Hello,

Our student club is entering the robot category of a weekend hackathon. We need one table-top plant monitor, a working prototype. It need not move. It should measure air temperature (to 3 °C), relative humidity (to 10 points), light and remaining water, and show readings and care alerts as text to people standing round the table.

The plant comes in a nursery pot 80 mm across the rim, 56 mm at the foot and 75 mm high, and weighs up to 0.5 kg watered. It must draw on a reserve of at least 300 ml without its soil standing in water. Someone will overfill it, so 300 ml too much must not reach the electronics. We lift out plant and water by hand. The pot is ugly: people a few steps away, looking down at about 20 degrees, shouldn't see it.

The table space is 220 x 220 mm, including the power plug, and 380 mm high without the plant. We pass it round, so keep it under 400 g without plant, soil and water. People will also lean on it; please allow for a 100 N hand. It stays indoors and runs from a 5 V USB supply, using no more than 0.5 W.

The electronics go back into our teaching kit, so nothing may be soldered for this build, and students must be able to get in and rewire it. Materials should cost under 60 euros.

The university workshop has printers, a router, a lathe and mill, a laser cutter, a vacuum former, a sheet-metal bench and a sewing corner. Local shops and online dealers deliver plastics, timber, packaging, metal stock, household goods and electronics within days.

Thanks,
Mara, robotics club

## Design

**What the table asks for**

The plant weighs 5 N. Water to the brims of cup and tray adds 8 N, so the support under them carries 13 N. The hand adds 100 N on the top edge. Nothing is driven, so there are no motor torques to size. The hard points are water near bare boards, and a tall, light box that people lean on.

**Plant over electronics**

1. *Two stacked boxes.* A sleeve, 130 x 140 x 220 mm, stands on a base of 136 x 150 mm. Side by side, the same boxes are 130 + 136 = 266 mm long, over the 220 mm allowed. The price of stacking is water above the boards, so the water needs its own safeguard (decision 5).

2. *Corrugated card, 2 mm.* The panels add up to about 0.24 m² and the sleeve's ribs to 0.06 m². At 0.45 kg/m² that is 135 g, and the whole product, as drawn, comes to 385 g. Solid card is three times as heavy and adds about 285 g, which breaks the 400 g limit. A printed shell, even at 1 mm and without ribs, weighs 0.24 m² x 1 mm x 1.24 g/cm³ = 300 g and also breaks it. Card suits the 60 euro aim too, and one set needs no tooling. The flutes stand upright, along the hand's load. A plain sleeve wall buckles at about 70 N under a palm, so each has a rib up its middle: two more layers, 38 mm wide. Three bonded layers are 3 + 2 x 4 = 11 times as stiff as one, which makes a 140 mm wall (102 + 38 x 11) / 140 = 3.7 times as stiff, good for 70 x 3.7 = 260 N. If the bare 25 mm at its foot, left for the tapes, gives like a hinge, about half remains: 130 N.

3. *A frame carries the deck.* Tape creeps under steady load, so it only locates. Two bearers and two rails, all card arches 113 mm high, slot together and stand on the floor. The deck lies on them. Each sleeve wall crosses two frame ends directly over their legs, so an even 100 N lean puts 100 / 8 = 12.5 N on each end. The arches leave 88 mm of height free for boards and jumpers. The base walls are glued to the frame's ends.

**Drinking without drowning**

4. *A wick.* A pump would need power: the circuit draws about 80 mA x 5 V = 0.4 W, which leaves 0.1 W, or 20 mA. A 6 mm cord needs none. The pot's floor stands 90 mm above the deck and the cup's brim 62 mm, so the soil stays about 28 mm clear of the water.

5. *A cup stuck in a tray.* The bought PET cup holds about 445 ml to its brim. The tray's 50 mm rim is lower than the cup's, and the tray takes about 355 ml of overflow. It covers 95 % of the sleeve's opening.

6. *A crossed stand.* Two 3 mm acrylic plates stand in the cup and cradle the pot. Their horns guide it down and end 1 mm from the sleeve's walls, so the stand cannot tip far. Acrylic stands in water, where card would soften.

7. *A sunken pot.* From a corner, the sight line to the far side of the pot's rim runs about 132 mm across. At 20° it drops 132 x tan 20° = 48 mm, so the pot's rim sits 55 mm below the sleeve's. There are 63 − 40 = 23 mm beside it for fingers.

**Reading air, light and water**

8. *Outside sensors.* The air sensor and photoresistor stand outside, away from damp soil and warm boards. Their wires leave through a 3 mm seam between base rim and deck.

9. *The display on its wires.* A wall window would protect it better, but would hold it upright; tilting it would take a bracket. On solid-core jumpers it tips up 12° towards standing readers and simply unplugs. It weighs 0.35 N with its sockets, 24 mm from the rim: 8.5 N·mm over twelve wires is 0.7 N·mm each, or 28 MPa in a 0.64 mm copper core. That holds it still, but a knock will bend it.

10. *A clipped water probe.* A PET clip hangs it on the cup with only its tracks below the brim. When these fall dry, about 130 ml remains for the wick. Its power is on only during a reading, which slows corrosion.

**Getting in and rewiring**

11. *Plugs throughout.* An Uno R3 and a half-size breadboard lie side by side on the floor and take the ends of 25 jumpers. An 8 mm hole in the far wall admits a screwdriver to the contrast trimmer. Peeling four seam strips frees the top, and slack in the probe's lead lets it lift while still plugged in.

**Cutting one set**

- Floor, base walls, frame and deck: flat laser-cut card, with no bends.
- Sleeve: one laser-cut and scored blank, folded at three corners and taped at the fourth.
- Sleeve ribs: eight laser-cut card strips, two to a wall.
- Stand plates: laser-cut acrylic, slotted and cemented.
- Probe clip: laser-cut 0.5 mm PET strip, bent hot over a form.

**Buying the rest**

- Uno R3, breadboard, 16 x 2 display, DHT11 module, water-level module, GL5528 photoresistor.
- 10 k trimmer, 220 ohm and 10 k resistors, jumpers, USB lead.
- Cup, tray, wick, 19 mm clear tape, opaque tape, white glue, hot glue, acrylic cement, foam tape, self-fusing tape. The customer supplies the pot.

**Wires past the water**

Seventeen jumpers cross the rim, under the deck, through shallow ways in the frame. The probe's three wires have a slack loop over the tray, run taped down the sleeve's rear wall, pass a notch in the deck and make a drip loop below. The USB lead enters through a notch in the rear wall.

**Assembly, bottom to top**

1. Stick controller and breadboard to the floor.
2. Set in the bearers, drop the rails over them and glue the frame.
3. Glue the base walls to the frame's ends and tape them.
4. Push in resistors, trimmer and jumpers.
5. Plug in display, air sensor and photoresistor; bend their wires over the rim.
6. Wire the probe, stick on its clip and wrap its head against splashes.
7. Glue ribs to sleeve, tape sleeve to deck, cover its corner gaps from inside and lay the probe's wires into the notch.
8. Lower in cup and tray, and clip on the probe.
9. Hold the top over the base, push in the probe's plugs, lower the top and tape the seam.
10. Plug in USB, then add stand, plant and wick.

To empty it, lift out plant and stand, hang the probe on the sleeve's rim beside a rib, and lift cup and tray together.

**Check against the brief**

| Target | Verdict |
|---|---|
| One unit | Met; no tooling except a simple form for bending the clip |
| 220 x 220 x 380 mm | Met: about 193 x 194 x 337 mm, with sensors, display and plug |
| Under 400 g | To be weighed: 385 g estimated, sleeve's ribs and USB lead included, but not the wider foot that it needs against tipping |
| 0.5 kg plant | To be tested; the deck should sag about 1.8 mm with all the water |
| 100 N hand, whole rim | To be tested; buckling estimated at about 330 N even without the ribs |
| 100 N hand, one wall | To be tested under a 100 N palm: about 130 N estimated at worst with the ribs, against 70 N for a plain wall. Two frame ends then take 50 N each, and must hold too |
| 100 N hand, tipping | Missed unless it presses straight down: on the display or rear wall it stands 68 − 64 = 4 mm inside the base's edge, so (100 x 4 + 3.8 x 68) / 337 = 2 N outward tips the empty box. It needs a wider foot, which isn't in the model yet and must weigh less than the 400 − 385 = 15 g left |
| 300 ml reserve | Met: about 445 ml to the brim |
| Plant draws water, soil clear of it | Clearance met; wick flow to be tested |
| 300 ml overfill | Met by volume while it stands level: about 355 ml. Empty it before passing it round; splashes past the tray can reach the card, so overfill the top over a sink first, and seal the deck wherever it drips |
| Pot hidden at 20° | Met over the rim, to 22°; opaque tape inside three sleeve corners covers gaps of up to 5 mm, which would give glimpses |
| Plant and water lifted out by hand | Plant met: 23 mm beside the pot. Cup to be tested: it is gripped 158 mm down, in the sleeve's corners |
| 5 V, 0.5 W | Met by estimate: 0.4 W |
| 3 °C, 10 points humidity | Met by the sensor's rating: 2 °C, 5 points |
| Light | Met as dark to bright, uncalibrated |
| Remaining water | Coarse; dry and full readings must be stored with the water used. Missed for the last 130 ml, below the tracks: that takes a probe that reaches lower |
| Readings and care alerts | Open: the controller's code, with the limits for each alert, has still to be written |
| Text for standing readers | Missed for people all round, and not yet shown on the display's side: 16 x 2 characters, about 5 mm high and tipped 12°, must be tried on standing readers, and a larger display fitted if they can't read them; for the others the box must be turned. Is that enough for you? If not, a second display, which the model doesn't have, adds about 45 g with its twelve jumpers: 385 + 45 = 430 g, so 30 g, and the wider foot's weight, must first be saved elsewhere |
| No soldering, rewirable | Met: plugs throughout, four strips to peel; the tape wound round the probe's and photoresistor's sockets must be cut to free them |
| 60 euros | Not costed; card, tape, household tubs and kit modules serve it, but the list must be priced before you order |

The other trade-offs are deliberate. Display and sensors rely on bent wires, tall leaves can shade the photoresistor, and the sunken pot loses some light.

Mara, please let nobody lean on it until the ribbed sleeve has held the 100 N palm and a wider foot keeps it from tipping.

design.py (build123d, millimetres) builds the pieces and their assembly, and ends with product, the parts list, where each made piece names the folder of its shop programs. Its other words: bodies: what moves as one, the first standing still; joins: how the copies of a body hold; joints: a tree, each at 0 in the pose drawn; holds_by: the pair that keeps a setting, or hand, or load; loose: taken away before the rest moves; flexible: thin and springy; cables: drawn only; order: each copy with the way it comes from, and how far; show: about six seconds of the product at work; in_place: wound, tied or threaded where it sits; carries: the load of its use; yearly: how many are made in a year; spec: the ratings, loads, sizes and flows of such a product; tools: tool points with their payload. Part 1 of 2:

FILE: design.py
"""A plant monitor of taped card: a white sleeve on a brown base, with a display and three sensors.

The sensor side faces -y and the display +x; the rear is -x and the far side +y. Nothing in it is driven.
The plant stands high in the sleeve and drinks through a wick from a cup, whose level the probe reads.
"""
from math import atan, cos, degrees, radians, sin

from build123d import *


WALL = 2
FOLD_IN = WALL
FOLD_OUT = FOLD_IN + WALL
SCORE_W, SCORE_DEPTH, HALF_CUT = 0.15, 0.3, 0.9  # one light pass; a fold is scored through the outer liner and into the flutes, and hinges on the inner liner
SLOT_PLAY, LEAD_IN = 0.2, 0.8  # of tabs and halving slots
TAPE_W, TAPE_T = 19, 0.06
LONG_TAPE, MEDIUM_TAPE, SHORT_TAPE, FOLD_TAPE = (45, 24), (38, 14), (24, 24), (38, 20)  # legs each side of the edge
TAPE_LAP, SEAM_TAPE_Y = 20, 40
CORNER_TAPE = (12, 8)  # opaque, down the inside of the sleeve's gapped corners

# Base
BASE_X, BASE_Y, BASE_WALL_H = 136, 150, 110
FLOOR_LIP = 7
BASE_GAPE, BASE_GAPE_H = 4, 70  # the near corners open toward the rim
USB_NOTCH = 16
DRIVER_HOLE_D = 8  # in the far wall, for a screwdriver to set the contrast
FLOOR_Z = TAPE_T
FLOOR_TOP = FLOOR_Z + WALL
RIM_Z = FLOOR_TOP + BASE_WALL_H
LIP_TAPE_H, LIP_TAPE_X = 24, (-49, -9)
BASE_TAPE_Z = (16, 73, 100)
FLOOR_TAPE_X, FLOOR_TAPE_Y = 34, 41  # strips under the floor

# Deck and sleeve
SLEEVE_X, SLEEVE_Y, SLEEVE_H = 130, 140, 220
SEAM = 3  # between rim and deck: the wires' way out
DECK_LEDGE = 2.5  # its edge shows under the sleeve on the sensor side
DECK_Y = SLEEVE_Y + 2 * DECK_LEDGE
DECK_Z = RIM_Z + SEAM
DECK_TOP = DECK_Z + WALL
LEAD_NOTCH, LEAD_Y, LEAD_PITCH = (3.5, 5), 57, 1.5  # in the deck's rear edge: the probe's three wires are laid in from the side and fill it
LEAD_TAPE_L, LEAD_TAPE_H = 16, (20, 135)  # strips that hold them flat in the sleeve's corner and take their pull
RIBS, RIB_PITCH, RIB_W = 9, 14, 0.4  # creases down the display side, engraved and evenly spaced
SLEEVE_GAP, SLEEVE_GAPE, SLEEVE_GAPE_H = 1.5, 3, 36  # the closing seam, and how the near corners open at the top
REAR_TAPE_H = (35, 109, 183)  # over the deck: on the corner of rear and sensor side,
SEAM_TAPE_H = (12, 96, 173)  # on the closing seam,
FAR_TAPE_H = (20, 102, 178)  # and on the corner of display and far side
HINGE_H = TAPE_W  # board left uncut under each strip on a slit corner, so that the four walls are one blank
HEM_TAPE_Y = 20
SLEEVE_RIB_W, SLEEVE_RIB_FOOT, SLEEVE_RIB_LAYERS = 38, 25, 2  # card strips up the middle of each wall, clear of its tapes, against a leaning palm

# Frame: two bearers along x and two rails along y, slotted together. The deck lies on it and the base's walls are set against its ends
FRAME_X, FRAME_Y, FRAME_H = BASE_X - 2 * WALL, BASE_Y - 2 * WALL, BASE_WALL_H + SEAM
FRAME_INSET, LEG_W, BEAM_H, ARCH_R = 8, 18, 25, 12
RAIL_X, BEARER_Y = FRAME_X / 2 - FRAME_INSET, FRAME_Y / 2 - FRAME_INSET
BEARER_WIRE_WAY, RAIL_WIRE_WAY, WIRE_WAY_H = 44, 66, 10  # in their top edges, for the sensors' and the display's wires
TAB_W, DECK_TAB_X = 8, 36
FLOOR_TAB_X = FRAME_X / 2 - LEG_W + TAB_W / 2

# 2.54 mm headers and jumpers
PITCH, PIN, PIN_L = 2.54, 0.64, 6
JAWS = 0.59  # a socket's spring jaws stand closer than the pin or lead that they grip
PCB = 1.6
SOLDER_D, SOLDER_H, PIN_TAIL = 1.7, 0.9, 1.3
HOUSING, HOUSING_L = 2.5, 14
WIRE_D, CRIMP_L, CONTACT, CONTACT_L = 1.4, 5, 1.7, 12
LATCH_W, LATCH_L, LATCH_AT = 1.5, 2, 5
HEADER_INSET, HEADER_NECK, HEADER_HOLE = 1.8, 1.5, 1
SEAM_WIRE_Z = RIM_Z + WIRE_D / 2
SEAM_RUN = 1  # the sensors' wires lie straight so far to each side of the sleeve's face
WIRE_BOW, LINK_ARCH = 12, 12  # straight run before a bend, and height of a link over its plugs
AIR_SAG, LIGHT_SAG = (-45, 82), (-48, 65)  # y and z that the sensors' wires pass, below the display's
DRIP_LOOP_D, DRIP_LOOP_Y, DRIP_LOOP_Z = 14, 44, (20, 40)  # where it turns, low and high, in the base; its slack lets the top lift clear while plugged in
SLACK_R, SLACK_H = (54, 64, 74), (68, 148)  # the probe's loop in the sleeve: its three strands, and where it turns; enough to lift probe and cup right out
LONG_RUNS = {3: 60}  # the contrast wire stays high and crosses over its neighbours

# Display, 1602 module
LCD_L, LCD_H = 80, 36
LCD_HOLES, LCD_HOLE_D = (75, 31), 2.9
LCD_PINS, LCD_PIN_1 = 16, (-32, 15.5)
BEZEL_L, BEZEL_H, BEZEL_T, BEZEL_WALL = 71, 25, 8, 0.5
WINDOW = (66, 16)
BEZEL_SLOTS, BEZEL_SLOT_H = ((-17, 24), (8, 12), (22, 11)), 2  # middle and length, along both long sides
BEZEL_END_SLOT, BEZEL_BEAD, BEZEL_END_BEAD = 21, (62, 1, 0.25), (12, 1.5)
BEZEL_CORNER, BEZEL_SEAM = 2.5, 0.3  # a notch at the foot of each folded corner, and the seam above it
GUIDE_T, LED_TAB = 4, (4, 16, 10)
LCD_BLOB_D, LCD_BLOB_H, LCD_BLOB_X = 10, 1, (-14, 14)  # driver chips under epoxy
LCD_TILT, LCD_Y, LCD_WIRE_UP = 12, 4, 1.2  # as it stands on its wires, which leave their sockets just over the rim

# Air sensor: a DHT11 module, on its carrier
DHT_W, DHT_H, DHT_T, DHT_R = 12.5, 16, 6, 0.5
DHT_PIN, DHT_PIN_L, DHT_PIN_IN, DHT_PIN_BACK, DHT_HOLE = (0.5, 0.3), 7.2, 2, 2.55, 0.8
VENT, VENT_PITCH, VENT_DEPTH, VENT_SIDE_DEPTH = 1.4, 2.5, 1, 2.5
VENT_ROWS, VENT_SIDE_ROWS = (1, 2, 3, 4, 5), (1, 3, 4)
CARRIER_W, CARRIER_L, DHT_ROW = 16, 21, 6.8
CARRIER_HOLE_D, CARRIER_HOLE_X, CARRIER_HOLE_Y = 2.2, 5.3, 17.5
SMD, CARRIER_SMD_AT = (2, 1.25, 0.6), [(-PITCH, 11), (PITCH, 11)]  # size 0805: pull-up and capacitor
CARRIER_AT, CARRIER_YAW, CARRIER_ROLL = (14.5, -96.5, 117), 13, 33

LDR_D, LDR_FLATS, LDR_T, LEAD_D = 5.1, 4.3, 2, 0.6
LDR_SOCKETS_AT = (5.5, -92, SEAM_WIRE_Z)
LDR_HEAD_AT, LDR_YAW, LDR_PITCH, LEAD_STRAIGHT = (12.5, -24, 10), 22, 28, 6
WRAP_PAST, WRAP_T = 7, 0.3
WRAP_L = TAPE_W - WRAP_PAST

# Controller, Arduino Uno R3
UNO_AT = (-55, -58)
UNO_OUTLINE = [(0, 0), (66, 0), (66, 2.5), (68.6, 5.1), (68.6, 37.8), (66, 40.4), (66, 51.8), (64.5, 53.4), (0, 53.4)]
UNO_HOLES, UNO_HOLE_D = [(14, 2.5), (15.2, 50.8), (66, 7.6), (66, 35.6)], 3.2
UNO_STRIP_H = 8.5
UNO_STRIPS = {  # first pin, and the pins' names toward +x
    "power": ((27.94, 2.54), "NC IOREF RESET 3V3 5V GND GND2 VIN".split()),
    "analog": ((50.8, 2.54), "A0 A1 A2 A3 A4 A5".split()),
    "high": ((18.8, 50.8), "SCL SDA AREF GND3 D13 D12 D11 D10 D9 D8".split()),
    "low": ((45.72, 50.8), "D7 D6 D5 D4 D3 D2 D1 D0".split()),
}
UNO_SMALL_PARTS = {  # place and size
    "reset button": ((6, 49.5), (6, 6, 3.5)),
    "crystal": ((19, 26), (11, 4.5, 3.5)),
    "USB chip": ((20, 35), (5, 5, 1)),
    "regulator": ((8, 18), (6.5, 7, 1.7)),
    "fuse": ((5, 27), (4.5, 3.2, 1)),
    "ISP header": ((65, 28), (5, 7.6, 2.5)),
}
UNO_CAPS, UNO_CAP = [(18, 9), (25, 9)], (6.3, 5.5)
CHIP_AT, CHIP, CHIP_SOCKET = (46.4, 16.4), (35, 7, 3.5), (35.6, 10, 4)
JACK_AT, JACK, JACK_BORE, JACK_PIN = (-1.9, 7.6), (14, 9, 11), 6.3, 2
USB_AT, USB_SHELL, USB_MOUTH, USB_DEPTH = (-6.3, 38.1), (16, 12, 11), (8.45, 7.78), 9  # USB type B
USB_KEY, USB_SPRING = 1.6, 0.02  # its two bevelled corners, and how far its springs stand into the plug
FOAM_T, UNO_PAD, UNO_PAD_AT = 2, (50, 38), (33, 27)

# USB lead
USB_GRIP, USB_GRIP_R, USB_BARE, USB_BOOT, USB_D = (12.5, 11.5, 22), 2, 2, (7, 8), 4
USB_A, USB_A_GRIP, USB_A_AT = (12, 4.5, 12), (16, 8, 22), (-112, 40)  # USB type A

# Half-size breadboard and what sticks in it
BREADBOARD, BREADBOARD_AT = (83, 55, 9), (8, 36)
COLUMNS, RAIL_GROUP, CHANNEL, HOLE_DEPTH = 30, 6, 2.5, 7
ROWS = {"-": -9.5, "+": -8.5, "a": -5.5, "b": -4.5, "c": -3.5, "d": -2.5, "e": -1.5, "f": 1.5, "g": 2.5, "h": 3.5, "i": 4.5, "j": 5.5, "far -": 8.5, "far +": 9.5}  # in pitches
RAIL_COLUMNS = [column for column in range(1, COLUMNS + 1) if column % RAIL_GROUP != 1]
RAILS, BANKS = ("-", "+", "far -", "far +"), ("abcde", "fghij")
BREAD_HOLE, CLIP_W, CLIP_UNDER = 1, 1.8, 1.5
RESISTOR_D, RESISTOR_L, RESISTOR_SPAN, RESISTOR_UP, LEAD_BEND = 2.4, 6.3, 4 * PITCH, 3, 1
BACKLIGHT_RESISTOR, DIVIDER_RESISTOR, TRIMMER_HOLE = ("+", 24), ("-", 18), ("j", 11)
TRIMMER, TRIMMER_T = 9.5, 4.8
TRIMMER_TURN, TRIMMER_SET = 300, 45  # from stop to stop, and as set from the ground stop: 0.75 V on the display's V0
KNOB_D, KNOB_H, KNOB_STEM, KNOB_SLOT, KNOB_PLAY = 7.5, 5, (3, 3), 0.8, 0.05

# Cup, stuck in a tray that fills the sleeve and takes what misses the cup or runs over its brim
TRAY_RIM, TRAY_R, TRAY_H, TRAY_WALL, TRAY_LIP, TRAY_DRAFT = (124, 134), 20, 50, 0.4, 2, 5
CUP_RIM_D, CUP_TOP_D, CUP_FOOT_D, CUP_H, CUP_WALL, CUP_LIP = 115, 108, 88, 60, 0.3, 3
CUP_DRAFT = degrees(atan((CUP_TOP_D - CUP_FOOT_D) / 2 / CUP_H))
CUP_PAD_D = 80
CUP_Z = TRAY_WALL + FOAM_T  # over the deck

# Water level module. It is clipped on the cup's rim with only its tracks below the brim, so no water can rise to its parts
PROBE_W, PROBE_L, PROBE_TIP_R = 20, 62, 2
PROBE_SENSE, TRACKS, TRACK_W, TRACK_T = (16, 40), 10, 0.9, 0.04
PROBE_HOLE_D, PROBE_HOLE_X, PROBE_HOLE_Y = 3.2, 6, 8
TRANSISTOR, TRANSISTOR_AT, PROBE_SMD_AT = (3, 1.4, 1.1), (0, 14), [(-5, 14), (5, 14), (-2, 9), (2, 9)]
PROBE_BEARING, PROBE_BRIM, PROBE_CLEAR = 135, 21, 1.1  # the brim's place along the board; its flat back's distance from the round wall
PROBE_PAD, PROBE_PAD_Y = (16, 12, 1), 12
CLIP_T, CLIP_BEND, CLIP_BACK, CLIP_SADDLE = 0.5, 0.5, 16, 4.5
CLIP_JAW, CLIP_FLARE, CLIP_FREE = 2.5, (2, 4), 15  # it bears so far down the cup's lip, flares out below, and is bent so many degrees further than it sits
PROBE_WRAP_T = 0.5
PROBE_WRAP = [(18.5, 20, -1.5, 1.6), (16, 20, -1.5, 2.8), (0, 20, -1.5, 4.4), (-6, 7.7, 1.6, 4.2), (-16.5, 7.7, 1.6, 4.2), (-21, 6.6, 2.1, 3.6)]  # inside: y, width, back and front

# Plant pot and wick, on a stand of two crossed plates whose horns lead the pot to its seat
POT_RIM_D, POT_TOP_D, POT_FOOT_D, POT_H, POT_WALL, POT_LIP = 80, 76, 56, 75, 0.5, 2
POT_SUNK = 55  # its rim below the sleeve's
DRAIN_D, DRAIN_R, DRAINS = 6, 18, 6
WICK_IN_SOIL, WICK_KNOT_D, WICK_CLEAR = 35, 11, 1
STAND_T, STAND_R, STAND_PLAY, STAND_WALL_GAP = 3, 1.5, 0.5, 1
STAND_SEAT = SLEEVE_H - POT_SUNK - POT_H - CUP_Z - CUP_WALL
STAND_FOOT, STAND_ARCH, STAND_WAIST, STAND_SHOULDER = (12, 4), 22, (10, 36), (46, 76)
CRADLE_H, HORN_H, HORN_W = 8, 46, 4
LIFT = SLEEVE_H + 10

LCD_WIRES = {1: ("brown", ("-", 27)), 2: ("green", ("+", 28)), 3: ("yellow", ("f", 11)), 4: ("white", "D12"), 5: ("yellow", ("-", 29)), 6: ("black", "D11"),
             11: ("green", "D5"), 12: ("blue", "D4"), 13: ("purple", "D3"), 14: ("grey", "D2"), 15: ("white", ("d", 24)), 16: ("black", ("-", 30))}
AIR_WIRES = [("purple", "D8"), ("red", ("+", 20)), ("black", ("-", 22))]
LIGHT_WIRES = [("grey", ("+", 17)), ("purple", ("c", 18))]
WATER_WIRES = [("brown", ("-", 2)), ("orange", "D7"), ("yellow", "A0")]
LINK_WIRES = [("red", "5V", ("+", 5)), ("black", "GND", ("-", 6)), ("blue", "A1", ("e", 18)), ("red", ("+", 9), ("f", 10)), ("black", ("-", 11), ("f", 12))]

ON = (Align.CENTER, Align.CENTER, Align.MIN)
UNDER = (Align.CENTER, Align.CENTER, Align.MAX)
FROM_EDGE = (Align.CENTER, Align.MIN)


def row_of(count):
    """The x of each pin in a centred row."""
    return [(k - (count - 1) / 2) * PITCH for k in range(count)]


def lcd_pin(number):
    return LCD_PIN_1[0] + (number - 1) * PITCH, LCD_PIN_1[1]


def breadboard_hole(row, column):
    return row_of(COLUMNS)[column - 1], ROWS[row] * PITCH


# Card pieces

def make_floor():
    """Its origin is the base's middle; four slots take the bearers' feet."""
    with BuildPart() as floor:
        with BuildSketch():
            with Locations((-WALL / 2, -FLOOR_LIP / 2)):
                Rectangle(BASE_X - WALL, BASE_Y + FLOOR_LIP)
            with GridLocations(2 * FLOOR_TAB_X, 2 * BEARER_Y, 2, 2):
                Rectangle(TAB_W + SLOT_PLAY, WALL + SLOT_PLAY, mode=Mode.SUBTRACT)
        extrude(amount=WALL)
    return floor.part


def make_sensor_wall():
    half = BASE_X / 2 - WALL
    with BuildPart() as wall:
        with BuildSketch():
            Polygon((0, 0), (half, 0), (half, BASE_WALL_H - BASE_GAPE_H), (half - BASE_GAPE, BASE_WALL_H), (0, BASE_WALL_H), align=None)
            mirror(about=Plane.YZ)
        extrude(amount=WALL)
    return wall.part


def make_far_wall():
    with BuildPart() as wall:
        with BuildSketch():
            Rectangle(BASE_X - 2 * WALL, BASE_WALL_H, align=FROM_EDGE)
            with Locations((-KNOB.position.X, KNOB.position.Z - FLOOR_TOP)):
                Circle(DRIVER_HOLE_D / 2, mode=Mode.SUBTRACT)
        extrude(amount=WALL)
    return wall.part


def make_display_wall():
    """It reaches down past the floor's edge."""
    with BuildPart() as wall:
        with BuildSketch():
            Rectangle(BASE_Y, BASE_WALL_H + WALL, align=FROM_EDGE)
        extrude(amount=WALL)
    return wall.part


def make_rear_wall():
    with BuildPart() as wall:
        with BuildSketch():
            Rectangle(BASE_Y, BASE_WALL_H, align=FROM_EDGE)
            with Locations((-UNO_AT[1] - USB_AT[1], 0)):
                Rectangle(USB_NOTCH, USB_NOTCH, align=FROM_EDGE, mode=Mode.SUBTRACT)
        extrude(amount=WALL)
    return wall.part


def halving_slot(thickness, depth):
    """From its flared mouth at the origin toward +y."""
    half = (thickness + SLOT_PLAY) / 2
    with BuildSketch() as slot:
        Polygon((0, 0), (half + LEAD_IN, 0), (half, LEAD_IN), (half, depth), (0, depth), align=None)
        mirror(about=Plane.YZ)
    return slot.sketch


def arch(length, wire_way):
    """A beam on two legs, which stands over the boards."""
    with BuildSketch() as outline:
        Rectangle(length, FRAME_H, align=FROM_EDGE)
        RectangleRounded(length - 2 * LEG_W, 2 * (FRAME_H - BEAM_H), ARCH_R, mode=Mode.SUBTRACT)
        with Locations((0, FRAME_H)):
            RectangleRounded(wire_way, 2 * WIRE_WAY_H, WALL, mode=Mode.SUBTRACT)
    return outline.sketch


def make_deck_bearer():
    """Its tabs go into the floor and the deck; the rails drop into its slots."""
    with BuildPart() as bearer:
        with BuildSketch() as outline:
            add(arch(FRAME_X, BEARER_WIRE_WAY))
            for x, y in ((FLOOR_TAB_X, 0), (DECK_TAB_X, FRAME_H)):
                with Locations((-x, y), (x, y)):
                    Rectangle(TAB_W, 2 * WALL)
            tips = outline.vertices().group_by(Axis.Y)
            chamfer(tips[0] + tips[-1], LEAD_IN)
            with Locations((-RAIL_X, FRAME_H), (RAIL_X, FRAME_H)):
                add(halving_slot(WALL, FRAME_H / 2), rotation=180, mode=Mode.SUBTRACT)
        extrude(amount=WALL)
    return bearer.part


def make_deck_rail():
    with BuildPart() as rail:
        with BuildSketch():
            add(arch(FRAME_Y, RAIL_WIRE_WAY))
            with Locations((-BEARER_Y, 0), (BEARER_Y, 0)):
                add(halving_slot(WALL, FRAME_H / 2), mode=Mode.SUBTRACT)
        extrude(amount=WALL)
    return rail.part


def make_deck():
    with BuildPart() as deck:
        with BuildSketch():
            Rectangle(SLEEVE_X, DECK_Y)
            with GridLocations(2 * DECK_TAB_X, 2 * BEARER_Y, 2, 2):
                Rectangle(TAB_W + SLOT_PLAY, WALL + SLOT_PLAY, mode=Mode.SUBTRACT)
            with Locations((-SLEEVE_X / 2, LEAD_Y)):
                Rectangle(*LEAD_NOTCH, align=(Align.MIN, Align.CENTER), mode=Mode.SUBTRACT)
        extrude(amount=WALL)
    return deck.part


def make_sleeve():
    """Four walls from one blank: half cut and folded at three corners, two of them slit between the tapes, and open at the closing seam."""
    x, y = SLEEVE_X / 2, SLEEVE_Y / 2
    near_left, near_right = FOLD_OUT - x, x - WALL - SLEEVE_GAP
    with BuildPart() as sleeve:
        with BuildSketch():
            RectangleRounded(SLEEVE_X, SLEEVE_Y, FOLD_OUT)
            RectangleRounded(SLEEVE_X - 2 * WALL, SLEEVE_Y - 2 * WALL, FOLD_IN, mode=Mode.SUBTRACT)
            with Locations((x, -y)):
                Rectangle(2 * FOLD_OUT, 2 * FOLD_OUT, mode=Mode.SUBTRACT)
                Rectangle(WALL, FOLD_OUT, align=(Align.MAX, Align.MIN))
            with Locations((near_right, -y)):
                Rectangle(FOLD_OUT, WALL, align=(Align.MAX, Align.MIN))
            with Locations((x, 0)), GridLocations(0, RIB_PITCH, 1, RIBS):
                Rectangle(2 * SCORE_DEPTH, RIB_W, mode=Mode.SUBTRACT)
            for way_x, way_y in ((1, 1), (-1, 1), (-1, -1)):
                with Locations((way_x * (x - FOLD_OUT), way_y * (y - FOLD_OUT))), PolarLocations(FOLD_OUT, 1, way_y * (90 - way_x * 45)):
                    Rectangle(2 * HALF_CUT, SCORE_W, mode=Mode.SUBTRACT)
        extrude(amount=SLEEVE_H)
        for side, hinges in ((-1, REAR_TAPE_H), (1, FAR_TAPE_H)):
            for low, high in slits(hinges):
                with Locations((side * x, side * y, low)):
                    Box(2 * FOLD_OUT, 2 * FOLD_OUT, high - low, align=ON, mode=Mode.SUBTRACT)
        with BuildSketch(Plane.XZ.offset(y)):
            Polygon((near_left, slits(REAR_TAPE_H)[-1][0]), (near_left + SLEEVE_GAPE, SLEEVE_H), (near_left, SLEEVE_H), align=None)
            Polygon((near_right, SLEEVE_H - SLEEVE_GAPE_H), (near_right, SLEEVE_H), (near_right - SLEEVE_GAPE, SLEEVE_H), align=None)
        extrude(amount=-WALL, mode=Mode.SUBTRACT)
    return sleeve.part


def make_sleeve_rib():
    """Its flutes stand upright, and it ends flush with the sleeve's rim."""
    with BuildPart() as rib:
        with BuildSketch():
            Rectangle(SLEEVE_RIB_W, SLEEVE_H - SLEEVE_RIB_FOOT, align=FROM_EDGE)
        extrude(amount=WALL)
    return rib.part


def slits(hinges):
    """From and to, for each length of a corner that lies between its hinges."""
    ends = [0, *(h + way * HINGE_H / 2 for h in hinges for way in (-1, 1)), SLEEVE_H]
    return list(zip(ends[::2], ends[1::2]))


# Tape, as it lies

def tape_round_edge(legs, radius=0, wide=TAPE_W):
    """A strip round an edge that lies along z, with its legs toward -x and +y."""
    with BuildPart() as tape:
        with BuildSketch():
            for out, mode in ((TAPE_T, Mode.ADD), (0, Mode.SUBTRACT)):
                with BuildSketch(mode=mode) as corner:
                    Polygon((-legs[0], -out), (out, -out), (out, legs[1]), (-legs[0], legs[1]), align=None)
                    if radius:
                        fillet(corner.vertices().sort_by_distance((0, 0))[0], radius + out)
        extrude(amount=wide / 2, both=True)
    return tape.part


def make_long_tape():
    return tape_round_edge(LONG_TAPE)


def make_medium_tape():
    return tape_round_edge(MEDIUM_TAPE)


def make_short_tape():
    return tape_round_edge(SHORT_TAPE)


def make_fold_tape():
    return tape_round_edge(FOLD_TAPE, FOLD_OUT)


def make_corner_tape():
    """It lies lengthwise in the corner, with its outer face on the card."""
    return tape_round_edge(CORNER_TAPE, FOLD_IN - TAPE_T, SLEEVE_H)


def make_lip_tape():
    return tape_round_edge((LIP_TAPE_H, FLOOR_LIP - TAPE_T))


def make_seam_tape():
    """From the sleeve across the seam, over the rim and down the base; the rim's outer edge is the origin."""
    ledge, rise = (BASE_X - SLEEVE_X) / 2, SEAM + WALL
    sticky = [(0, -TAPE_LAP), (0, 0), (ledge, rise), (ledge, rise + TAPE_LAP)]
    with BuildPart() as tape:
        with BuildSketch(Plane.YZ):
            Polygon(*sticky, *[(y - TAPE_T, z) for y, z in reversed(sticky)], align=None)
        extrude(amount=TAPE_W / 2, both=True)
    return tape.part


def make_hem_tape():
    """From the sleeve over the deck's ledge and under it; the deck's lower edge is the origin."""
    sticky = [(0, WALL), (DECK_LEDGE, WALL + DECK_LEDGE), (DECK_LEDGE, WALL + DECK_LEDGE + TAPE_LAP)]
    with BuildPart() as tape:
        with BuildSketch(Plane.YZ):
            Polygon((-TAPE_T, -TAPE_T), (TAPE_LAP, -TAPE_T), (TAPE_LAP, 0), (0, 0), *sticky, *[(y - TAPE_T, z) for y, z in reversed(sticky)], align=None)
        extrude(amount=TAPE_W / 2, both=True)
    return tape.part


def make_lead_tape():
    """Over the probe's three wires; the wall is y = 0."""
    half = LEAD_NOTCH[1] / 2
    sticky = [(-LEAD_TAPE_L / 2, 0), (-half - WIRE_D, 0), (-half, WIRE_D), (half, WIRE_D), (half + WIRE_D, 0), (LEAD_TAPE_L / 2, 0)]
    with BuildPart() as tape:
        with BuildSketch():
            Polygon(*sticky, *[(x, y + TAPE_T) for x, y in reversed(sticky)], align=None)
        extrude(amount=TAPE_W / 2, both=True)
    return tape.part


def make_sensor_wrap():
    """Turns of tape round the photoresistor's two sockets and the root of its leads."""
    wide = PITCH + HOUSING
    with BuildPart() as wrap:
        with BuildSketch(Plane.XZ):
            RectangleRounded(wide + 2 * WRAP_T, HOUSING + 2 * WRAP_T, WRAP_T)
            Rectangle(wide, HOUSING, mode=Mode.SUBTRACT)
        extrude(amount=-WRAP_L)
        for wall, mode in ((WRAP_T, Mode.ADD), (0, Mode.SUBTRACT)):
            for at, section in ((0, (wide, HOUSING)), (WRAP_PAST, (PITCH + LEAD_D + WRAP_T, LEAD_D + WRAP_T))):
                with BuildSketch(Plane.XZ.offset(at)):
                    if wall:
                        RectangleRounded(section[0] + 2 * wall, section[1] + 2 * wall, wall)
                    else:
                        Rectangle(*section)
            loft(mode=mode)
    return wrap.part


def make_controller_pad():
    with BuildPart() as pad:
        Box(*UNO_PAD, FOAM_T, align=ON)
    return pad.part


def make_probe_pad():
    """Foam tape between the probe's back and its clip."""
    with BuildPart() as pad:
        Box(*PROBE_PAD, align=UNDER)
    return pad.part


def make_cup_pad():
    with BuildPart() as pad:
        Cylinder(CUP_PAD_D / 2, FOAM_T, align=UNDER)
    return pad.part


def make_probe_wrap():
    """Self-fusing tape from above the tracks to past the sockets, against splashes; in the probe's coordinates."""
    with BuildPart() as wrap:
        for wall, mode in ((PROBE_WRAP_T, Mode.ADD), (0, Mode.SUBTRACT)):
            for y, wide, back, front in PROBE_WRAP:
                with BuildSketch(Plane.XZ.offset(-y)):
                    with Locations((0, (back + front) / 2)):
                        Rectangle(wide + 2 * wall, front - back + 2 * wall)
            loft(ruled=True, mode=mode)
    return wrap.part


# Jumper ends and headers: 2.54 mm pitch, 0.64 mm square pins

def make_jumper_housing():
    """Its mating face is z = 0 and the wire leaves toward +z; a window shows the contact."""
    with BuildPart() as housing:
        with BuildSketch():
            Rectangle(HOUSING, HOUSING)
            Rectangle(CONTACT, CONTACT, mode=Mode.SUBTRACT)
        extrude(amount=HOUSING_L)
        with Locations((0, HOUSING / 2, LATCH_AT)):
            Box(LATCH_W, HOUSING - CONTACT, LATCH_L, mode=Mode.SUBTRACT)
    return housing.part


def crimp_body():
    with BuildPart() as body:
        Box(CONTACT, CONTACT, CONTACT_L, align=ON)
        with Locations((0, 0, HOUSING_L)):
            Hole(WIRE_D / 2, CRIMP_L)
    return body.part


def make_socket_contact():
    with BuildPart() as contact:
        add(crimp_body())
        Box(JAWS, JAWS, HOLE_DEPTH, align=ON, mode=Mode.SUBTRACT)
    return contact.part


def make_plug_contact():
    with BuildPart() as contact:
        add(crimp_body())
        Box(PIN, PIN, PIN_L, align=UNDER)
    return contact.part


def wire_path(n):
    """Jumper n: out of its socket, over the rim, under the deck and down into its plug."""
    socket, plug = SOCKETS[n - 1], PLUGS[n - 1]
    with BuildLine() as path:
        if n in LCD_ENDS:
            run = Line(behind(socket, -CRIMP_L), behind(socket, LONG_RUNS.get(n, WIRE_BOW)))
        else:
            root = Line(behind(socket, -CRIMP_L), behind(socket, 0))
            x = (root @ 1).X
            seam = Line((x, -SLEEVE_Y / 2 - SEAM_RUN, SEAM_WIRE_Z), (x, -SLEEVE_Y / 2 + SEAM_RUN, SEAM_WIRE_Z))
            Spline(root @ 1, seam @ 0, tangents=(root % 1, seam % 0))
            run = Spline(seam @ 1, (x, *(AIR_SAG if n in AIR_ENDS else LIGHT_SAG)), tangents=(seam % 1, (0, 1, -1)))
        drop = Line(behind(plug, WIRE_BOW / 2), behind(plug, -CRIMP_L))
        Spline(run @ 1, drop @ 0, tangents=(run % 1, drop % 0))
    return path.wire()


def make_jumper_wire(n):
    """One of the seventeen wires that carry the display and the two outside sensors; its solid core keeps the shape that it is bent to."""
    path = wire_path(n)
    with BuildPart() as wire:
        with BuildSketch(Plane(path @ 0, z_dir=path % 0)):
            Circle(WIRE_D / 2)
        sweep(path=path)
    return wire.part


def header_strip(pins):
    with BuildPart() as strip:
        Box(pins * PITCH, PITCH, PITCH, align=ON)
        with GridLocations(PITCH, 0, pins, 1):
            Box(PIN, PIN, PITCH, align=ON, mode=Mode.SUBTRACT)
    return strip.part


def make_display_header():
    return header_strip(LCD_PINS)


def make_sensor_header():
    return header_strip(3)


def make_probe_header():
    return header_strip(3)


def make_display_pin():
    """With its solder cone; z = 0 is the back of the display's board."""
    with BuildPart() as pin:
        with Locations((0, 0, PCB + PIN_TAIL)):
            Box(PIN, PIN, PIN_TAIL + PCB + PITCH + PIN_L, align=UNDER)
        with Locations((0, 0, PCB)):
            Cone(SOLDER_D / 2, HEADER_HOLE / 2, SOLDER_H, align=ON)
    return pin.part


def make_header_pin():
    """A right-angle pin; z = 0 is the board's underside."""
    top = PCB + (PITCH + PIN) / 2
    with BuildPart() as pin:
        with Locations((0, 0, top)):
            Box(PIN, PIN, top + PIN_TAIL, align=UNDER)
            Box(PIN, HEADER_NECK + PITCH + PIN_L, PIN, align=(Align.CENTER, Align.MAX, Align.MAX))
    return pin.part


def make_probe_pin():
    """A right-angle pin with its solder cone."""
    with BuildPart() as pin:
        add(make_header_pin())
        Cone(HEADER_HOLE / 2, SOLDER_D / 2, SOLDER_H, align=UNDER)
    return pin.part


def make_solder_joint():
    """Under the carrier, round a pin."""
    with BuildPart() as joint:
        Cone(HEADER_HOLE / 2, SOLDER_D / 2, SOLDER_H, align=UNDER)
        Box(PIN, PIN, SOLDER_H, align=UNDER, mode=Mode.SUBTRACT)
    return joint.part


# Display: x to the reader's right, y up, z out of its face

def make_display_board():
    with BuildPart() as board:
        Box(LCD_L, LCD_H, PCB, align=ON)
        with GridLocations(*LCD_HOLES, 2, 2):
            Hole(LCD_HOLE_D / 2)
        with Locations(*[lcd_pin(n + 1) for n in range(LCD_PINS)]):
            Hole(HEADER_HOLE / 2)
        with Locations(*[(x, 0) for x in LCD_BLOB_X]):
            Cone(LCD_BLOB_D / 2 - LCD_BLOB_H, LCD_BLOB_D / 2, LCD_BLOB_H, align=UNDER)
    return board.part


def make_display_bezel():
    with BuildPart() as bezel:
        Box(BEZEL_L, BEZEL_H, BEZEL_T, align=ON)
        fillet(bezel.edges().group_by(Axis.Z)[-1], BEZEL_WALL)
        Box(BEZEL_L - 2 * BEZEL_WALL, BEZEL_H - 2 * BEZEL_WALL, BEZEL_T - BEZEL_WALL, align=ON, mode=Mode.SUBTRACT)
        with BuildSketch():
            RectangleRounded(*WINDOW, BEZEL_WALL)
        extrude(amount=BEZEL_T, mode=Mode.SUBTRACT)
        for middle, length in BEZEL_SLOTS:
            with Locations((middle, 0)):
                Box(length, BEZEL_H, BEZEL_SLOT_H, align=ON, mode=Mode.SUBTRACT)
        Box(BEZEL_L, BEZEL_END_SLOT, GUIDE_T, align=ON, mode=Mode.SUBTRACT)
        with BuildSketch(Plane.XY.offset(BEZEL_T)):
            with GridLocations(0, (BEZEL_H + WINDOW[1]) / 2, 1, 2):
                SlotOverall(*BEZEL_BEAD[:2])
        extrude(amount=-BEZEL_BEAD[2], mode=Mode.SUBTRACT)
        with BuildSketch(*[Plane.YZ.offset(way * BEZEL_L / 2) for way in (-1, 1)]):
            with Locations((0, (GUIDE_T + BEZEL_T) / 2)):
                SlotOverall(*BEZEL_END_BEAD)
        extrude(amount=BEZEL_BEAD[2], both=True, mode=Mode.SUBTRACT)
        with GridLocations(BEZEL_L, BEZEL_H, 2, 2):
            Box(2 * BEZEL_CORNER, 2 * BEZEL_CORNER, BEZEL_SLOT_H, align=ON, mode=Mode.SUBTRACT)
        with GridLocations(0, BEZEL_H - 2 * BEZEL_WALL - BEZEL_SEAM, 1, 2):
            Box(BEZEL_L, BEZEL_SEAM, BEZEL_T - 2 * BEZEL_WALL, align=ON, mode=Mode.SUBTRACT)
    return bezel.part


def make_display_backlight():
    """The light guide, with its LED in a tab at the right end."""
    end, (tab, root, tip) = BEZEL_L / 2 - BEZEL_WALL, LED_TAB
    with BuildPart() as guide:
        with BuildSketch():
            Rectangle(2 * end, BEZEL_H - 2 * BEZEL_WALL)
            Polygon((end, -root / 2), (end + tab, -tip / 2), (end + tab, tip / 2), (end, root / 2), align=None)
        extrude(amount=GUIDE_T)
    return guide.part


def make_display_glass():
    with BuildPart() as glass:
        Box(BEZEL_L - 2 * BEZEL_WALL, BEZEL_H - 2 * BEZEL_WALL, BEZEL_T - BEZEL_WALL - GUIDE_T, align=ON)
    return glass.part


# Sensors

def make_sensor_carrier():
    with BuildPart() as board:
        with BuildSketch():
            Rectangle(CARRIER_W, CARRIER_L, align=FROM_EDGE)
        extrude(amount=PCB)
        with Locations(*[(x, HEADER_INSET) for x in row_of(3)]):
            Hole(HEADER_HOLE / 2)
        with Locations(*[(x, DHT_ROW) for x in row_of(4)]):
            Hole(DHT_HOLE / 2)
        with Locations((-CARRIER_HOLE_X, CARRIER_HOLE_Y), (CARRIER_HOLE_X, CARRIER_HOLE_Y)):
            Hole(CARRIER_HOLE_D / 2)
        with Locations(*[(*at, PCB) for at in CARRIER_SMD_AT]):
            Box(*SMD, align=ON)
    return board.part


def make_air_sensor():
    """The DHT11's housing, standing over its row of pins with the grille toward -y."""
    face = DHT_PIN_BACK - DHT_T
    with BuildPart() as sensor:
        with BuildSketch(Plane.XZ.offset(-DHT_PIN_BACK)):
            RectangleRounded(DHT_W, DHT_H, DHT_R, align=FROM_EDGE)
        extrude(amount=DHT_T)
        with BuildSketch(Plane.XZ.offset(-face)):
            with Locations(*[(0, row * VENT_PITCH) for row in VENT_ROWS]), GridLocations(VENT_PITCH, 0, 3, 1):
                Rectangle(VENT, VENT)
        extrude(amount=-VENT_DEPTH, mode=Mode.SUBTRACT)
        with BuildSketch(Plane.XZ.offset(-face)):
            with Locations(*[(0, row * VENT_PITCH) for row in VENT_SIDE_ROWS]), GridLocations(DHT_W, 0, 2, 1):
                Rectangle(2 * VENT, VENT)
            with Locations((0, DHT_H)), GridLocations(VENT_PITCH, 0, 3, 1):
                Rectangle(VENT, 2 * VENT)
        extrude(amount=-VENT_SIDE_DEPTH, mode=Mode.SUBTRACT)
        with GridLocations(PITCH, 0, 4, 1):
            Box(*DHT_PIN, DHT_PIN_IN, align=ON, mode=Mode.SUBTRACT)
    return sensor.part


def make_air_sensor_pin():
    """z = 0 is the carrier's underside."""
    with BuildPart() as pin:
        with Locations((0, 0, -PIN_TAIL)):
            Box(*DHT_PIN, DHT_PIN_L + DHT_PIN_IN, align=ON)
    return pin.part


def make_photoresistor():
    """Its leads start in the sockets, whose mouths are at the origin, and bend over the air sensor's carrier."""
    head = Plane(Pos(LDR_HEAD_AT) * Rot(0, 0, LDR_YAW) * Rot(90 - LDR_PITCH, 0, 0))
    with BuildPart() as cell:
        with BuildSketch(head):
            Circle(LDR_D / 2)
            Rectangle(LDR_D, LDR_FLATS, mode=Mode.INTERSECT)
        extrude(amount=LDR_T)
        for x in row_of(2):
            with BuildLine() as lead:
                straight = Line((x, PIN_L, 0), (x, -LEAD_STRAIGHT, 0))
                Spline(straight @ 1, head.from_local_coords((x, 0, LDR_T / 2)), tangents=(straight % 1, head.z_dir))
            with BuildSketch(Plane(straight @ 0, z_dir=straight % 0)):
                Circle(LEAD_D / 2)
            sweep(path=lead.wire())
    return cell.part


def make_water_probe():
    with BuildPart() as board:
        with BuildSketch() as outline:
            Rectangle(PROBE_W, PROBE_L, align=FROM_EDGE)
            fillet(outline.vertices().group_by(Axis.Y)[-1], PROBE_TIP_R)
        extrude(amount=PCB)
        with Locations(*[(x, HEADER_INSET) for x in row_of(3)]):
            Hole(HEADER_HOLE / 2)
        with Locations((-PROBE_HOLE_X, PROBE_HOLE_Y), (PROBE_HOLE_X, PROBE_HOLE_Y)):
            Hole(PROBE_HOLE_D / 2)
        with Locations((*TRANSISTOR_AT, PCB)):
            Box(*TRANSISTOR, align=ON)
        with Locations(*[(*at, PCB) for at in PROBE_SMD_AT]):
            Box(*SMD, align=ON)
        wide, long = PROBE_SENSE
        with Locations((0, PROBE_BRIM + long / 2, PCB)), GridLocations((wide - TRACK_W) / (TRACKS - 1), 0, TRACKS, 1):
            Box(TRACK_W, long, TRACK_T, align=ON)
    return board.part


def clip_line():
    """The clip's middle line: down the probe's back, over the cup's rim and against its lip. x is outward and y up, from the brim's inner edge."""
    lean, half = radians(CUP_DRAFT), CLIP_T / 2
    root = Vector((PROBE_PAD[2] + half - PROBE_CLEAR + half * sin(lean)) / cos(lean), half)
    jaw = Vector((CUP_RIM_D - CUP_TOP_D) / 2 + CUP_WALL + half, -CLIP_JAW)
    with BuildLine() as line:
        FilletPolyline(root + Vector(sin(lean), cos(lean)) * CLIP_BACK, root, root + (CLIP_SADDLE, 0), jaw, jaw + (CLIP_FLARE[0], -CLIP_FLARE[1]), radius=CLIP_BEND + half)
    return line.wire()


def make_probe_clip():
    """It slips over the cup's rim, or over the sleeve's while the cup is out."""
    path = clip_line()
    with BuildPart() as clip:
        with BuildSketch(Plane(path @ 0, x_dir=(0, 0, 1), z_dir=path % 0)):
            Rectangle(PROBE_PAD[0], CLIP_T)
        sweep(path=path)
    return clip.part


# Controller and supply

def make_controller():
    with BuildPart() as board:
        with BuildSketch():
            Polygon(*UNO_OUTLINE, align=None)
            with Locations(*UNO_HOLES):
                Circle(UNO_HOLE_D / 2, mode=Mode.SUBTRACT)
        extrude(amount=PCB)
        for at, size in UNO_SMALL_PARTS.values():
            with Locations((*at, PCB)):
                Box(*size, align=ON)
        with Locations(*[(*at, PCB) for at in UNO_CAPS]):
            Cylinder(UNO_CAP[0] / 2, UNO_CAP[1], align=ON)
    return board.part


def socket_strip(pins):
    """Its first pin is at the origin."""
    with BuildPart() as strip:
        with Locations(((pins - 1) * PITCH / 2, 0)):
            Box(pins * PITCH, PITCH, UNO_STRIP_H, align=ON)
        with Locations(*[(k * PITCH, 0, UNO_STRIP_H) for k in range(pins)]):
            Box(JAWS, JAWS, HOLE_DEPTH, align=UNDER, mode=Mode.SUBTRACT)
    return strip.part


def make_six_way_strip():
    return socket_strip(6)


def make_eight_way_strip():
    return socket_strip(8)


def make_ten_way_strip():
    return socket_strip(10)


def make_processor():
    with BuildPart() as chip:
        Box(*CHIP_SOCKET, align=ON)
        with Locations((0, 0, CHIP_SOCKET[2])):
            Box(*CHIP, align=ON)
    return chip.part


def make_power_jack():
    """5.5 x 2.1 barrel jack, unused; its mouth is x = 0."""
    length, wide, high = JACK
    with BuildPart() as jack:
        Box(*JACK, align=(Align.MIN, Align.CENTER, Align.MIN))
        with BuildSketch(Plane.YZ):
            with Locations((0, high - wide / 2)):
                Circle(JACK_BORE / 2)
                Circle(JACK_PIN / 2, mode=Mode.SUBTRACT)
        extrude(amount=wide, mode=Mode.SUBTRACT)
    return jack.part


def make_usb_socket():
    """USB type B; the middle of its mouth is the origin."""
    with BuildPart() as socket:
        Box(*USB_SHELL, align=(Align.MIN, Align.CENTER, Align.CENTER))
        with BuildSketch(Plane.YZ) as mouth:
            Rectangle(*[size - USB_SPRING for size in USB_MOUTH])
            chamfer(mouth.vertices().group_by(Axis.Y)[-1], USB_KEY)
        extrude(amount=USB_DEPTH, mode=Mode.SUBTRACT)
    return socket.part


def make_usb_b_plug():
    """USB type B, with the origin where it enters the socket."""
    with BuildPart() as plug:
        with BuildSketch(Plane.YZ.offset(-USB_BARE)) as shell:
            Rectangle(*USB_MOUTH)
            chamfer(shell.vertices().group_by(Axis.Y)[-1], USB_KEY)
        extrude(amount=USB_BARE + USB_DEPTH)
        with BuildSketch(Plane.YZ.offset(-USB_BARE)):
            RectangleRounded(*USB_GRIP[:2], USB_GRIP_R)
        extrude(amount=-USB_GRIP[2])
        with BuildSketch(Plane.YZ.offset(-USB_BARE - USB_GRIP[2])):
            Circle(USB_BOOT[0] / 2)
        extrude(amount=-USB_BOOT[1])
    return plug.part


def make_usb_a_plug():
    """USB type A, pointing to +y; the cable enters at the origin."""
    with BuildPart() as plug:
        with BuildSketch(Plane.XZ):
            Circle(USB_BOOT[0] / 2)
        extrude(amount=-USB_BOOT[1])
        with BuildSketch(Plane.XZ.offset(-USB_BOOT[1])):
            RectangleRounded(*USB_A_GRIP[:2], USB_GRIP_R)
        extrude(amount=-USB_A_GRIP[2])
        with BuildSketch(Plane.XZ.offset(-USB_BOOT[1] - USB_A_GRIP[2])):
            Rectangle(*USB_A[:2])
        extrude(amount=-USB_A[2])
    return plug.part


# Breadboard and its parts; z = 0 is the breadboard's top

def make_breadboard():
    """Its clips join each rail, and holes a to e and f to j of each column."""
    holes = [breadboard_hole(row, column) for row in ROWS for column in (RAIL_COLUMNS if row in RAILS else range(1, COLUMNS + 1))]
    with BuildPart() as board:
        Box(*BREADBOARD, align=UNDER)
        Box(BREADBOARD[0], CHANNEL, CHANNEL, align=UNDER, mode=Mode.SUBTRACT)
        with Locations(*holes):
            Box(BREAD_HOLE, BREAD_HOLE, CLIP_UNDER, align=UNDER, mode=Mode.SUBTRACT)
        for clips, span in ((RAIL_CLIPS, COLUMNS - 1), (COLUMN_CLIPS, len(BANKS[0]))):
            with Locations(*clips):
                Box((span - 1) * PITCH + CLIP_W, CLIP_W, BREADBOARD[2], align=UNDER, mode=Mode.SUBTRACT)
    return board.part


def spring_clip(jaws):
    """A metal strip with a pair of jaws at each of these x."""
    with BuildPart() as clip:
        Box(jaws[-1] - jaws[0] + CLIP_W, CLIP_W, HOLE_DEPTH, align=UNDER)
        with Locations(*[(x, 0) for x in jaws]):
            Box(JAWS, JAWS, PIN_L, align=UNDER, mode=Mode.SUBTRACT)
    return clip.part


def make_rail_clip():
    return spring_clip([row_of(COLUMNS - 1)[column - 2] for column in RAIL_COLUMNS])


def make_column_clip():
    return spring_clip(row_of(len(BANKS[0])))


def make_resistor():
    """A quarter-watt resistor with its leads bent down, at y = 0 and four pitches on."""
    with BuildPart() as resistor:
        with BuildLine() as leads:
            FilletPolyline((0, 0, -PIN_L), (0, 0, RESISTOR_UP), (0, RESISTOR_SPAN, RESISTOR_UP), (0, RESISTOR_SPAN, -PIN_L), radius=LEAD_BEND)
        with BuildSketch(Plane.XY.offset(-PIN_L)):
            Circle(LEAD_D / 2)
        sweep(path=leads.wire())
        with Locations((0, RESISTOR_SPAN / 2, RESISTOR_UP)):
            Cylinder(RESISTOR_D / 2, RESISTOR_L, rotation=(90, 0, 0))
    return resistor.part


def make_trimmer():
    """It stands on three pins in a row and is set from +y."""
    with BuildPart() as trimmer:
        Box(TRIMMER, TRIMMER_T, TRIMMER, align=ON)
        with Locations(KNOB_ON_TRIMMER):
            Hole(KNOB_STEM[0] / 2, KNOB_STEM[1])
        with GridLocations(PITCH, 0, 3, 1):
            Cylinder(LEAD_D / 2, PIN_L, align=UNDER)
    return trimmer.part


def make_trimmer_knob():
    with BuildPart() as knob:
        Cylinder(KNOB_D / 2, KNOB_H, align=ON)
        Cylinder(KNOB_STEM[0] / 2 - KNOB_PLAY, KNOB_STEM[1] - KNOB_PLAY, align=UNDER)
        with Locations((0, 0, KNOB_H)):
            Box(KNOB_SLOT, KNOB_D, KNOB_SLOT, align=UNDER, mode=Mode.SUBTRACT)
    return knob.part


# Tray, cup, stand and plant pot

def tub(rim_d, top_d, foot_d, high, wall, lip):
    """A tapered tub with a turned-down rim."""
    with BuildPart() as body:
        Cone(foot_d / 2, top_d / 2, high, align=ON)
        with BuildSketch(Plane.XZ):
            Polygon((top_d / 2 - wall, high), (top_d / 2 - wall, high - wall), (rim_d / 2 - wall, high - wall), (rim_d / 2 - wall, high - lip), (rim_d / 2, high - lip), (rim_d / 2, high), align=None)
        revolve(axis=Axis.Z)
        Cone(foot_d / 2 - wall, top_d / 2 - wall, high, align=ON, mode=Mode.SUBTRACT)
        Cylinder(foot_d / 2 - wall / 2, wall, align=ON)
    return body.part


def make_tray():
    long, wide = TRAY_RIM
    with BuildPart() as tray:
        with BuildSketch(Plane.XY.offset(TRAY_H)):
            RectangleRounded(long, wide, TRAY_R)
        extrude(amount=-TRAY_WALL)
        for inset, deep, mode in ((TRAY_LIP - TRAY_WALL, TRAY_H, Mode.ADD), (TRAY_LIP, TRAY_H - TRAY_WALL, Mode.SUBTRACT)):
            with BuildSketch(Plane.XY.offset(TRAY_H)):
                RectangleRounded(long - 2 * inset, wide - 2 * inset, TRAY_R - inset)
            extrude(amount=-deep, taper=TRAY_DRAFT, mode=mode)
    return tray.part


def make_cup():
    return tub(CUP_RIM_D, CUP_TOP_D, CUP_FOOT_D, CUP_H, CUP_WALL, CUP_LIP)


def make_plant_pot():
    with BuildPart() as pot:
        add(tub(POT_RIM_D, POT_TOP_D, POT_FOOT_D, POT_H, POT_WALL, POT_LIP))
        with PolarLocations(DRAIN_R, DRAINS):
            Hole(DRAIN_D / 2)
    return pot.part


def make_wick():
    """Cord from the cup's floor through a drain into the soil, knotted over the pot's floor, which is z = 0."""
    below = STAND_SEAT + POT_WALL - WICK_CLEAR
    with BuildPart() as wick:
        with Locations((0, 0, -below)):
            Cylinder(DRAIN_D / 2, below + WICK_IN_SOIL, align=ON)
        with BuildSketch(Plane.XZ):
            RectangleRounded(WICK_KNOT_D, DRAIN_D + 1, DRAIN_D / 3, align=FROM_EDGE)
            split(bisect_by=Plane.YZ)
        revolve(axis=Axis.Z)
    return wick.part

def stand_outline(sleeve):
    """Two feet that centre it in the cup, a cradle for the pot, and two horns that reach to the sleeve's walls."""
    toe, reach = CUP_FOOT_D / 2 - CUP_WALL - STAND_PLAY, sleeve / 2 - WALL - STAND_WALL_GAP
    seat, top = POT_FOOT_D / 2 + STAND_PLAY, STAND_SEAT + HORN_H
    cradle = seat + (POT_TOP_D - POT_FOOT_D) / 2 * CRADLE_H / POT_H
    rounded = [(toe - STAND_FOOT[0], 0), (toe, 0), (toe, STAND_FOOT[1]), STAND_WAIST, STAND_SHOULDER, (reach, top - 2 * HORN_W), (reach, top), (reach - HORN_W, top), (cradle, STAND_SEAT + CRADLE_H)]
    with BuildSketch() as outline:
        Polygon((0, STAND_ARCH), *rounded, (seat, STAND_SEAT), (0, STAND_SEAT), align=None)
        fillet([outline.vertices().sort_by_distance(corner)[0] for corner in rounded], STAND_R)
        mirror(about=Plane.YZ)
    return outline.sketch


def make_lower_stand_plate():
    with BuildPart() as plate:
        with BuildSketch():
            add(stand_outline(SLEEVE_X))
            with Locations((0, STAND_SEAT)):
                add(halving_slot(STAND_T, (STAND_SEAT - STAND_ARCH) / 2), rotation=180, mode=Mode.SUBTRACT)
        extrude(amount=STAND_T)
    return plate.part


def make_upper_stand_plate():
    with BuildPart() as plate:
        with BuildSketch():
            add(stand_outline(SLEEVE_Y))
            add(halving_slot(STAND_T, (STAND_SEAT + STAND_ARCH) / 2), mode=Mode.SUBTRACT)
        extrude(amount=STAND_T)
    return plate.part


# Places

SENSOR_SIDE, DISPLAY_SIDE, FAR_SIDE, REAR = 0, 90, 180, 270


def on_side(side, out, along=0, z=0):
    """A place on one of the four faces, with -y pointing out of it."""
    return Rot(0, 0, side) * Pos(along, -out, z)


def wall_at(side, size, z=FLOOR_TOP):
    return on_side(side, size / 2 - WALL, 0, z) * Rot(90, 0, 0)


def upright(side, out, thickness, z):
    """A plate on edge, with its middle plane so far out from the product's axis."""
    return on_side(side, out - thickness / 2, 0, z) * Rot(90, 0, 0)


def under_edge(side, size, z, along=0):
    return on_side(side, size / 2, along, z) * Rot(0, 90, 0)


def round_corner(way_x, way_y, size_x, size_y, z):
    return Pos(way_x * size_x / 2, way_y * size_y / 2, z) * Rot(180 * (way_y > 0), 180 * (way_x < 0), 0)


def base_corner(way_x, way_y, z):
    return round_corner(way_x, way_y, BASE_X, BASE_Y, z)


def sleeve_corner(way_x, way_y, high):
    return round_corner(way_x, way_y, SLEEVE_X, SLEEVE_Y, DECK_TOP + high)


def stuck_in(where):
    """The mouth of a controller pin, or of a breadboard hole."""
    if isinstance(where, tuple):
        return BREAD * Pos(*breadboard_hole(*where))
    (x, y), names = next(strip for strip in UNO_STRIPS.values() if where in strip[1])
    return UNO * Pos(x + names.index(where) * PITCH, y, PCB + UNO_STRIP_H)


def behind(housing, distance):
    """A point on the wire, so far behind the end of its housing."""
    return (housing * Pos(0, 0, HOUSING_L + distance)).position


UNO = Pos(*UNO_AT, FLOOR_TOP + FOAM_T)
USB = UNO * Pos(*USB_AT, PCB + USB_SHELL[2] / 2)
USB_A_END = Pos(*USB_A_AT, USB_A_GRIP[1] / 2)
BREAD = Pos(*BREADBOARD_AT, FLOOR_TOP + BREADBOARD[2])
RAIL_CLIPS = [Pos(PITCH / 2, ROWS[rail] * PITCH, -CLIP_UNDER) for rail in RAILS]
COLUMN_CLIPS = [Pos(*breadboard_hole(bank[2], column + 1), -CLIP_UNDER) * Rot(0, 0, 90) for bank in BANKS for column in range(COLUMNS)]
KNOB_ON_TRIMMER = Pos(0, TRIMMER_T / 2, TRIMMER / 2) * Rot(-90, 0, 0)
KNOB = stuck_in(TRIMMER_HOLE) * KNOB_ON_TRIMMER
LCD = Pos(BASE_X / 2, LCD_Y, RIM_Z + LCD_WIRE_UP) * Rot(0, -LCD_TILT, 0) * Rot(0, 0, 90) * Rot(90, 0, 0) * Pos(0, -LCD_PIN_1[1], HOUSING_L + PITCH)
CARRIER = Pos(CARRIER_AT) * Rot(0, 0, CARRIER_YAW) * Rot(0, -CARRIER_ROLL, 0) * Rot(180, 0, 0)
LDR = Pos(LDR_SOCKETS_AT)
TRAY = Pos(0, 0, DECK_TOP)
CUP = TRAY * Pos(0, 0, CUP_Z)
STAND_Z = DECK_TOP + CUP_Z + CUP_WALL
POT = Pos(0, 0, STAND_Z + STAND_SEAT)
BRIM = CUP * Rot(0, 0, PROBE_BEARING) * Pos(CUP_TOP_D / 2 - CUP_WALL, 0, CUP_H)
PROBE = BRIM * Rot(0, 0, 90) * Rot(CUP_DRAFT - 90, 0, 0) * Pos(0, -PROBE_BRIM, PROBE_CLEAR)
HEADER = Pos(0, HEADER_INSET - HEADER_NECK, PCB + PITCH / 2) * Rot(90, 0, 0)

LCD_SOCKETS = [LCD * Pos(*lcd_pin(pin), -PITCH) * Rot(0, 180, 0) for pin in LCD_WIRES]
AIR_SOCKETS = [CARRIER * HEADER * Pos(x, 0, PITCH) for x in row_of(3)]
LIGHT_SOCKETS = [LDR * Pos(x, 0) * Rot(-90, 0, 0) for x in row_of(2)]
WATER_SOCKETS = [PROBE * HEADER * Pos(x, 0, PITCH) for x in row_of(3)]
SOCKETS = [*LCD_SOCKETS, *AIR_SOCKETS, *LIGHT_SOCKETS, *WATER_SOCKETS]
LEADS = [*LCD_WIRES.values(), *AIR_WIRES, *LIGHT_WIRES, *WATER_WIRES]
PLUG_HOLES = [*(hole for _, hole in LEADS), *(hole for _, *holes in LINK_WIRES for hole in holes)]
PLUGS = [stuck_in(hole) for hole in PLUG_HOLES]
LCD_ENDS, AIR_ENDS, LIGHT_ENDS, WATER_ENDS = range(1, 13), range(13, 16), range(16, 18), range(18, 21)  # the jumpers' numbers
CARRYING = [*LCD_ENDS, *AIR_ENDS, *LIGHT_ENDS]
SLEEVE_RIBS = [(side, size + 2 * layer * WALL) for layer in range(1, SLEEVE_RIB_LAYERS + 1) for side, size in ((SENSOR_SIDE, SLEEVE_Y), (DISPLAY_SIDE, SLEEVE_X), (FAR_SIDE, SLEEVE_Y), (REAR, SLEEVE_X))]  # its side, and the sleeve's size over that layer
GAPPED_CORNERS = [(-1, -1), (1, -1), (1, 1)]

LOW, MIDDLE, HIGH = BASE_TAPE_Z
TAPES = {
    "Long tape": [
        (base_corner(-1, -1, MIDDLE), "Sensor wall-1", "Rear wall-1"),
        (under_edge(DISPLAY_SIDE, BASE_X, FLOOR_Z), "Display wall-1", "Floor-1"),
        (sleeve_corner(1, -1, SEAM_TAPE_H[2]), "Sleeve-1")],
    "Medium tape": [
        (base_corner(1, -1, MIDDLE), "Sensor wall-1", "Display wall-1"),
        (sleeve_corner(1, -1, SEAM_TAPE_H[0]), "Sleeve-1")],
    "Short tape": [
        (base_corner(-1, -1, HIGH), "Sensor wall-1", "Rear wall-1"),
        (base_corner(1, -1, LOW), "Sensor wall-1", "Display wall-1"),
        *[(base_corner(way, 1, z), "Far wall-1", wall) for way, wall in ((1, "Display wall-1"), (-1, "Rear wall-1")) for z in (LOW, MIDDLE)],
        *[(under_edge(FAR_SIDE, BASE_Y, FLOOR_Z, way * FLOOR_TAPE_X), "Far wall-1", "Floor-1") for way in (-1, 1)],
        *[(under_edge(side, BASE_X, FLOOR_Z, way * FLOOR_TAPE_Y), wall, "Floor-1") for side, wall in ((DISPLAY_SIDE, "Display wall-1"), (REAR, "Rear wall-1")) for way in (-1, 1)],
        (sleeve_corner(1, -1, SEAM_TAPE_H[1]), "Sleeve-1"),
        *[(under_edge(side, SLEEVE_X, DECK_Z, HEM_TAPE_Y), "Sleeve-1", "Deck-1") for side in (DISPLAY_SIDE, REAR)]],
    "Fold tape": [(sleeve_corner(way, way, high), "Sleeve-1") for way, heights in ((-1, REAR_TAPE_H), (1, FAR_TAPE_H)) for high in heights],
    "Lip tape": [(Pos(x, -BASE_Y / 2 - TAPE_T, FLOOR_TOP + TAPE_T) * Rot(0, 0, 180) * Rot(0, 90, 0), "Sensor wall-1", "Floor-1") for x in LIP_TAPE_X],
    "Hem tape": [(on_side(side, DECK_Y / 2, 0, DECK_Z), "Sleeve-1", "Deck-1") for side in (SENSOR_SIDE, FAR_SIDE)],
    "Lead tape": [(on_side(REAR, SLEEVE_X / 2 - WALL, -LEAD_Y, DECK_TOP + high), "Sleeve-1") for high in LEAD_TAPE_H],
    "Seam tape": [(on_side(side, BASE_X / 2, way * SEAM_TAPE_Y, RIM_Z), "Sleeve-1", wall) for side, wall in ((DISPLAY_SIDE, "Display wall-1"), (REAR, "Rear wall-1")) for way in (-1, 1)],
}


def strips(name, tape):
    return [place * tape for place, *_ in TAPES[name]]


if __name__ == "__main__":
    housing, socket, plug, resistor, eight_way = make_jumper_housing(), make_socket_contact(), make_plug_contact(), make_resistor(), make_eight_way_strip()
    display_pin, header_pin, air_pin, probe_pin, solder = make_display_pin(), make_header_pin(), make_air_sensor_pin(), make_probe_pin(), make_solder_joint()
    rail_clip, column_clip, bearer, rail = make_rail_clip(), make_column_clip(), make_deck_bearer(), make_deck_rail()
    sleeve_rib, corner_tape = make_sleeve_rib(), make_corner_tape()
    assembly = Compound(children=[
        Pos(0, 0, FLOOR_Z) * make_floor(),  # Floor-1
        *[upright(side, BEARER_Y, WALL, FLOOR_TOP) * bearer for side in (SENSOR_SIDE, FAR_SIDE)],  # Deck bearer
        *[upright(side, RAIL_X, WALL, FLOOR_TOP) * rail for side in (DISPLAY_SIDE, REAR)],  # Deck rail
        wall_at(SENSOR_SIDE, BASE_Y) * make_sensor_wall(),  # Sensor wall-1
        wall_at(FAR_SIDE, BASE_Y) * make_far_wall(),  # Far wall-1
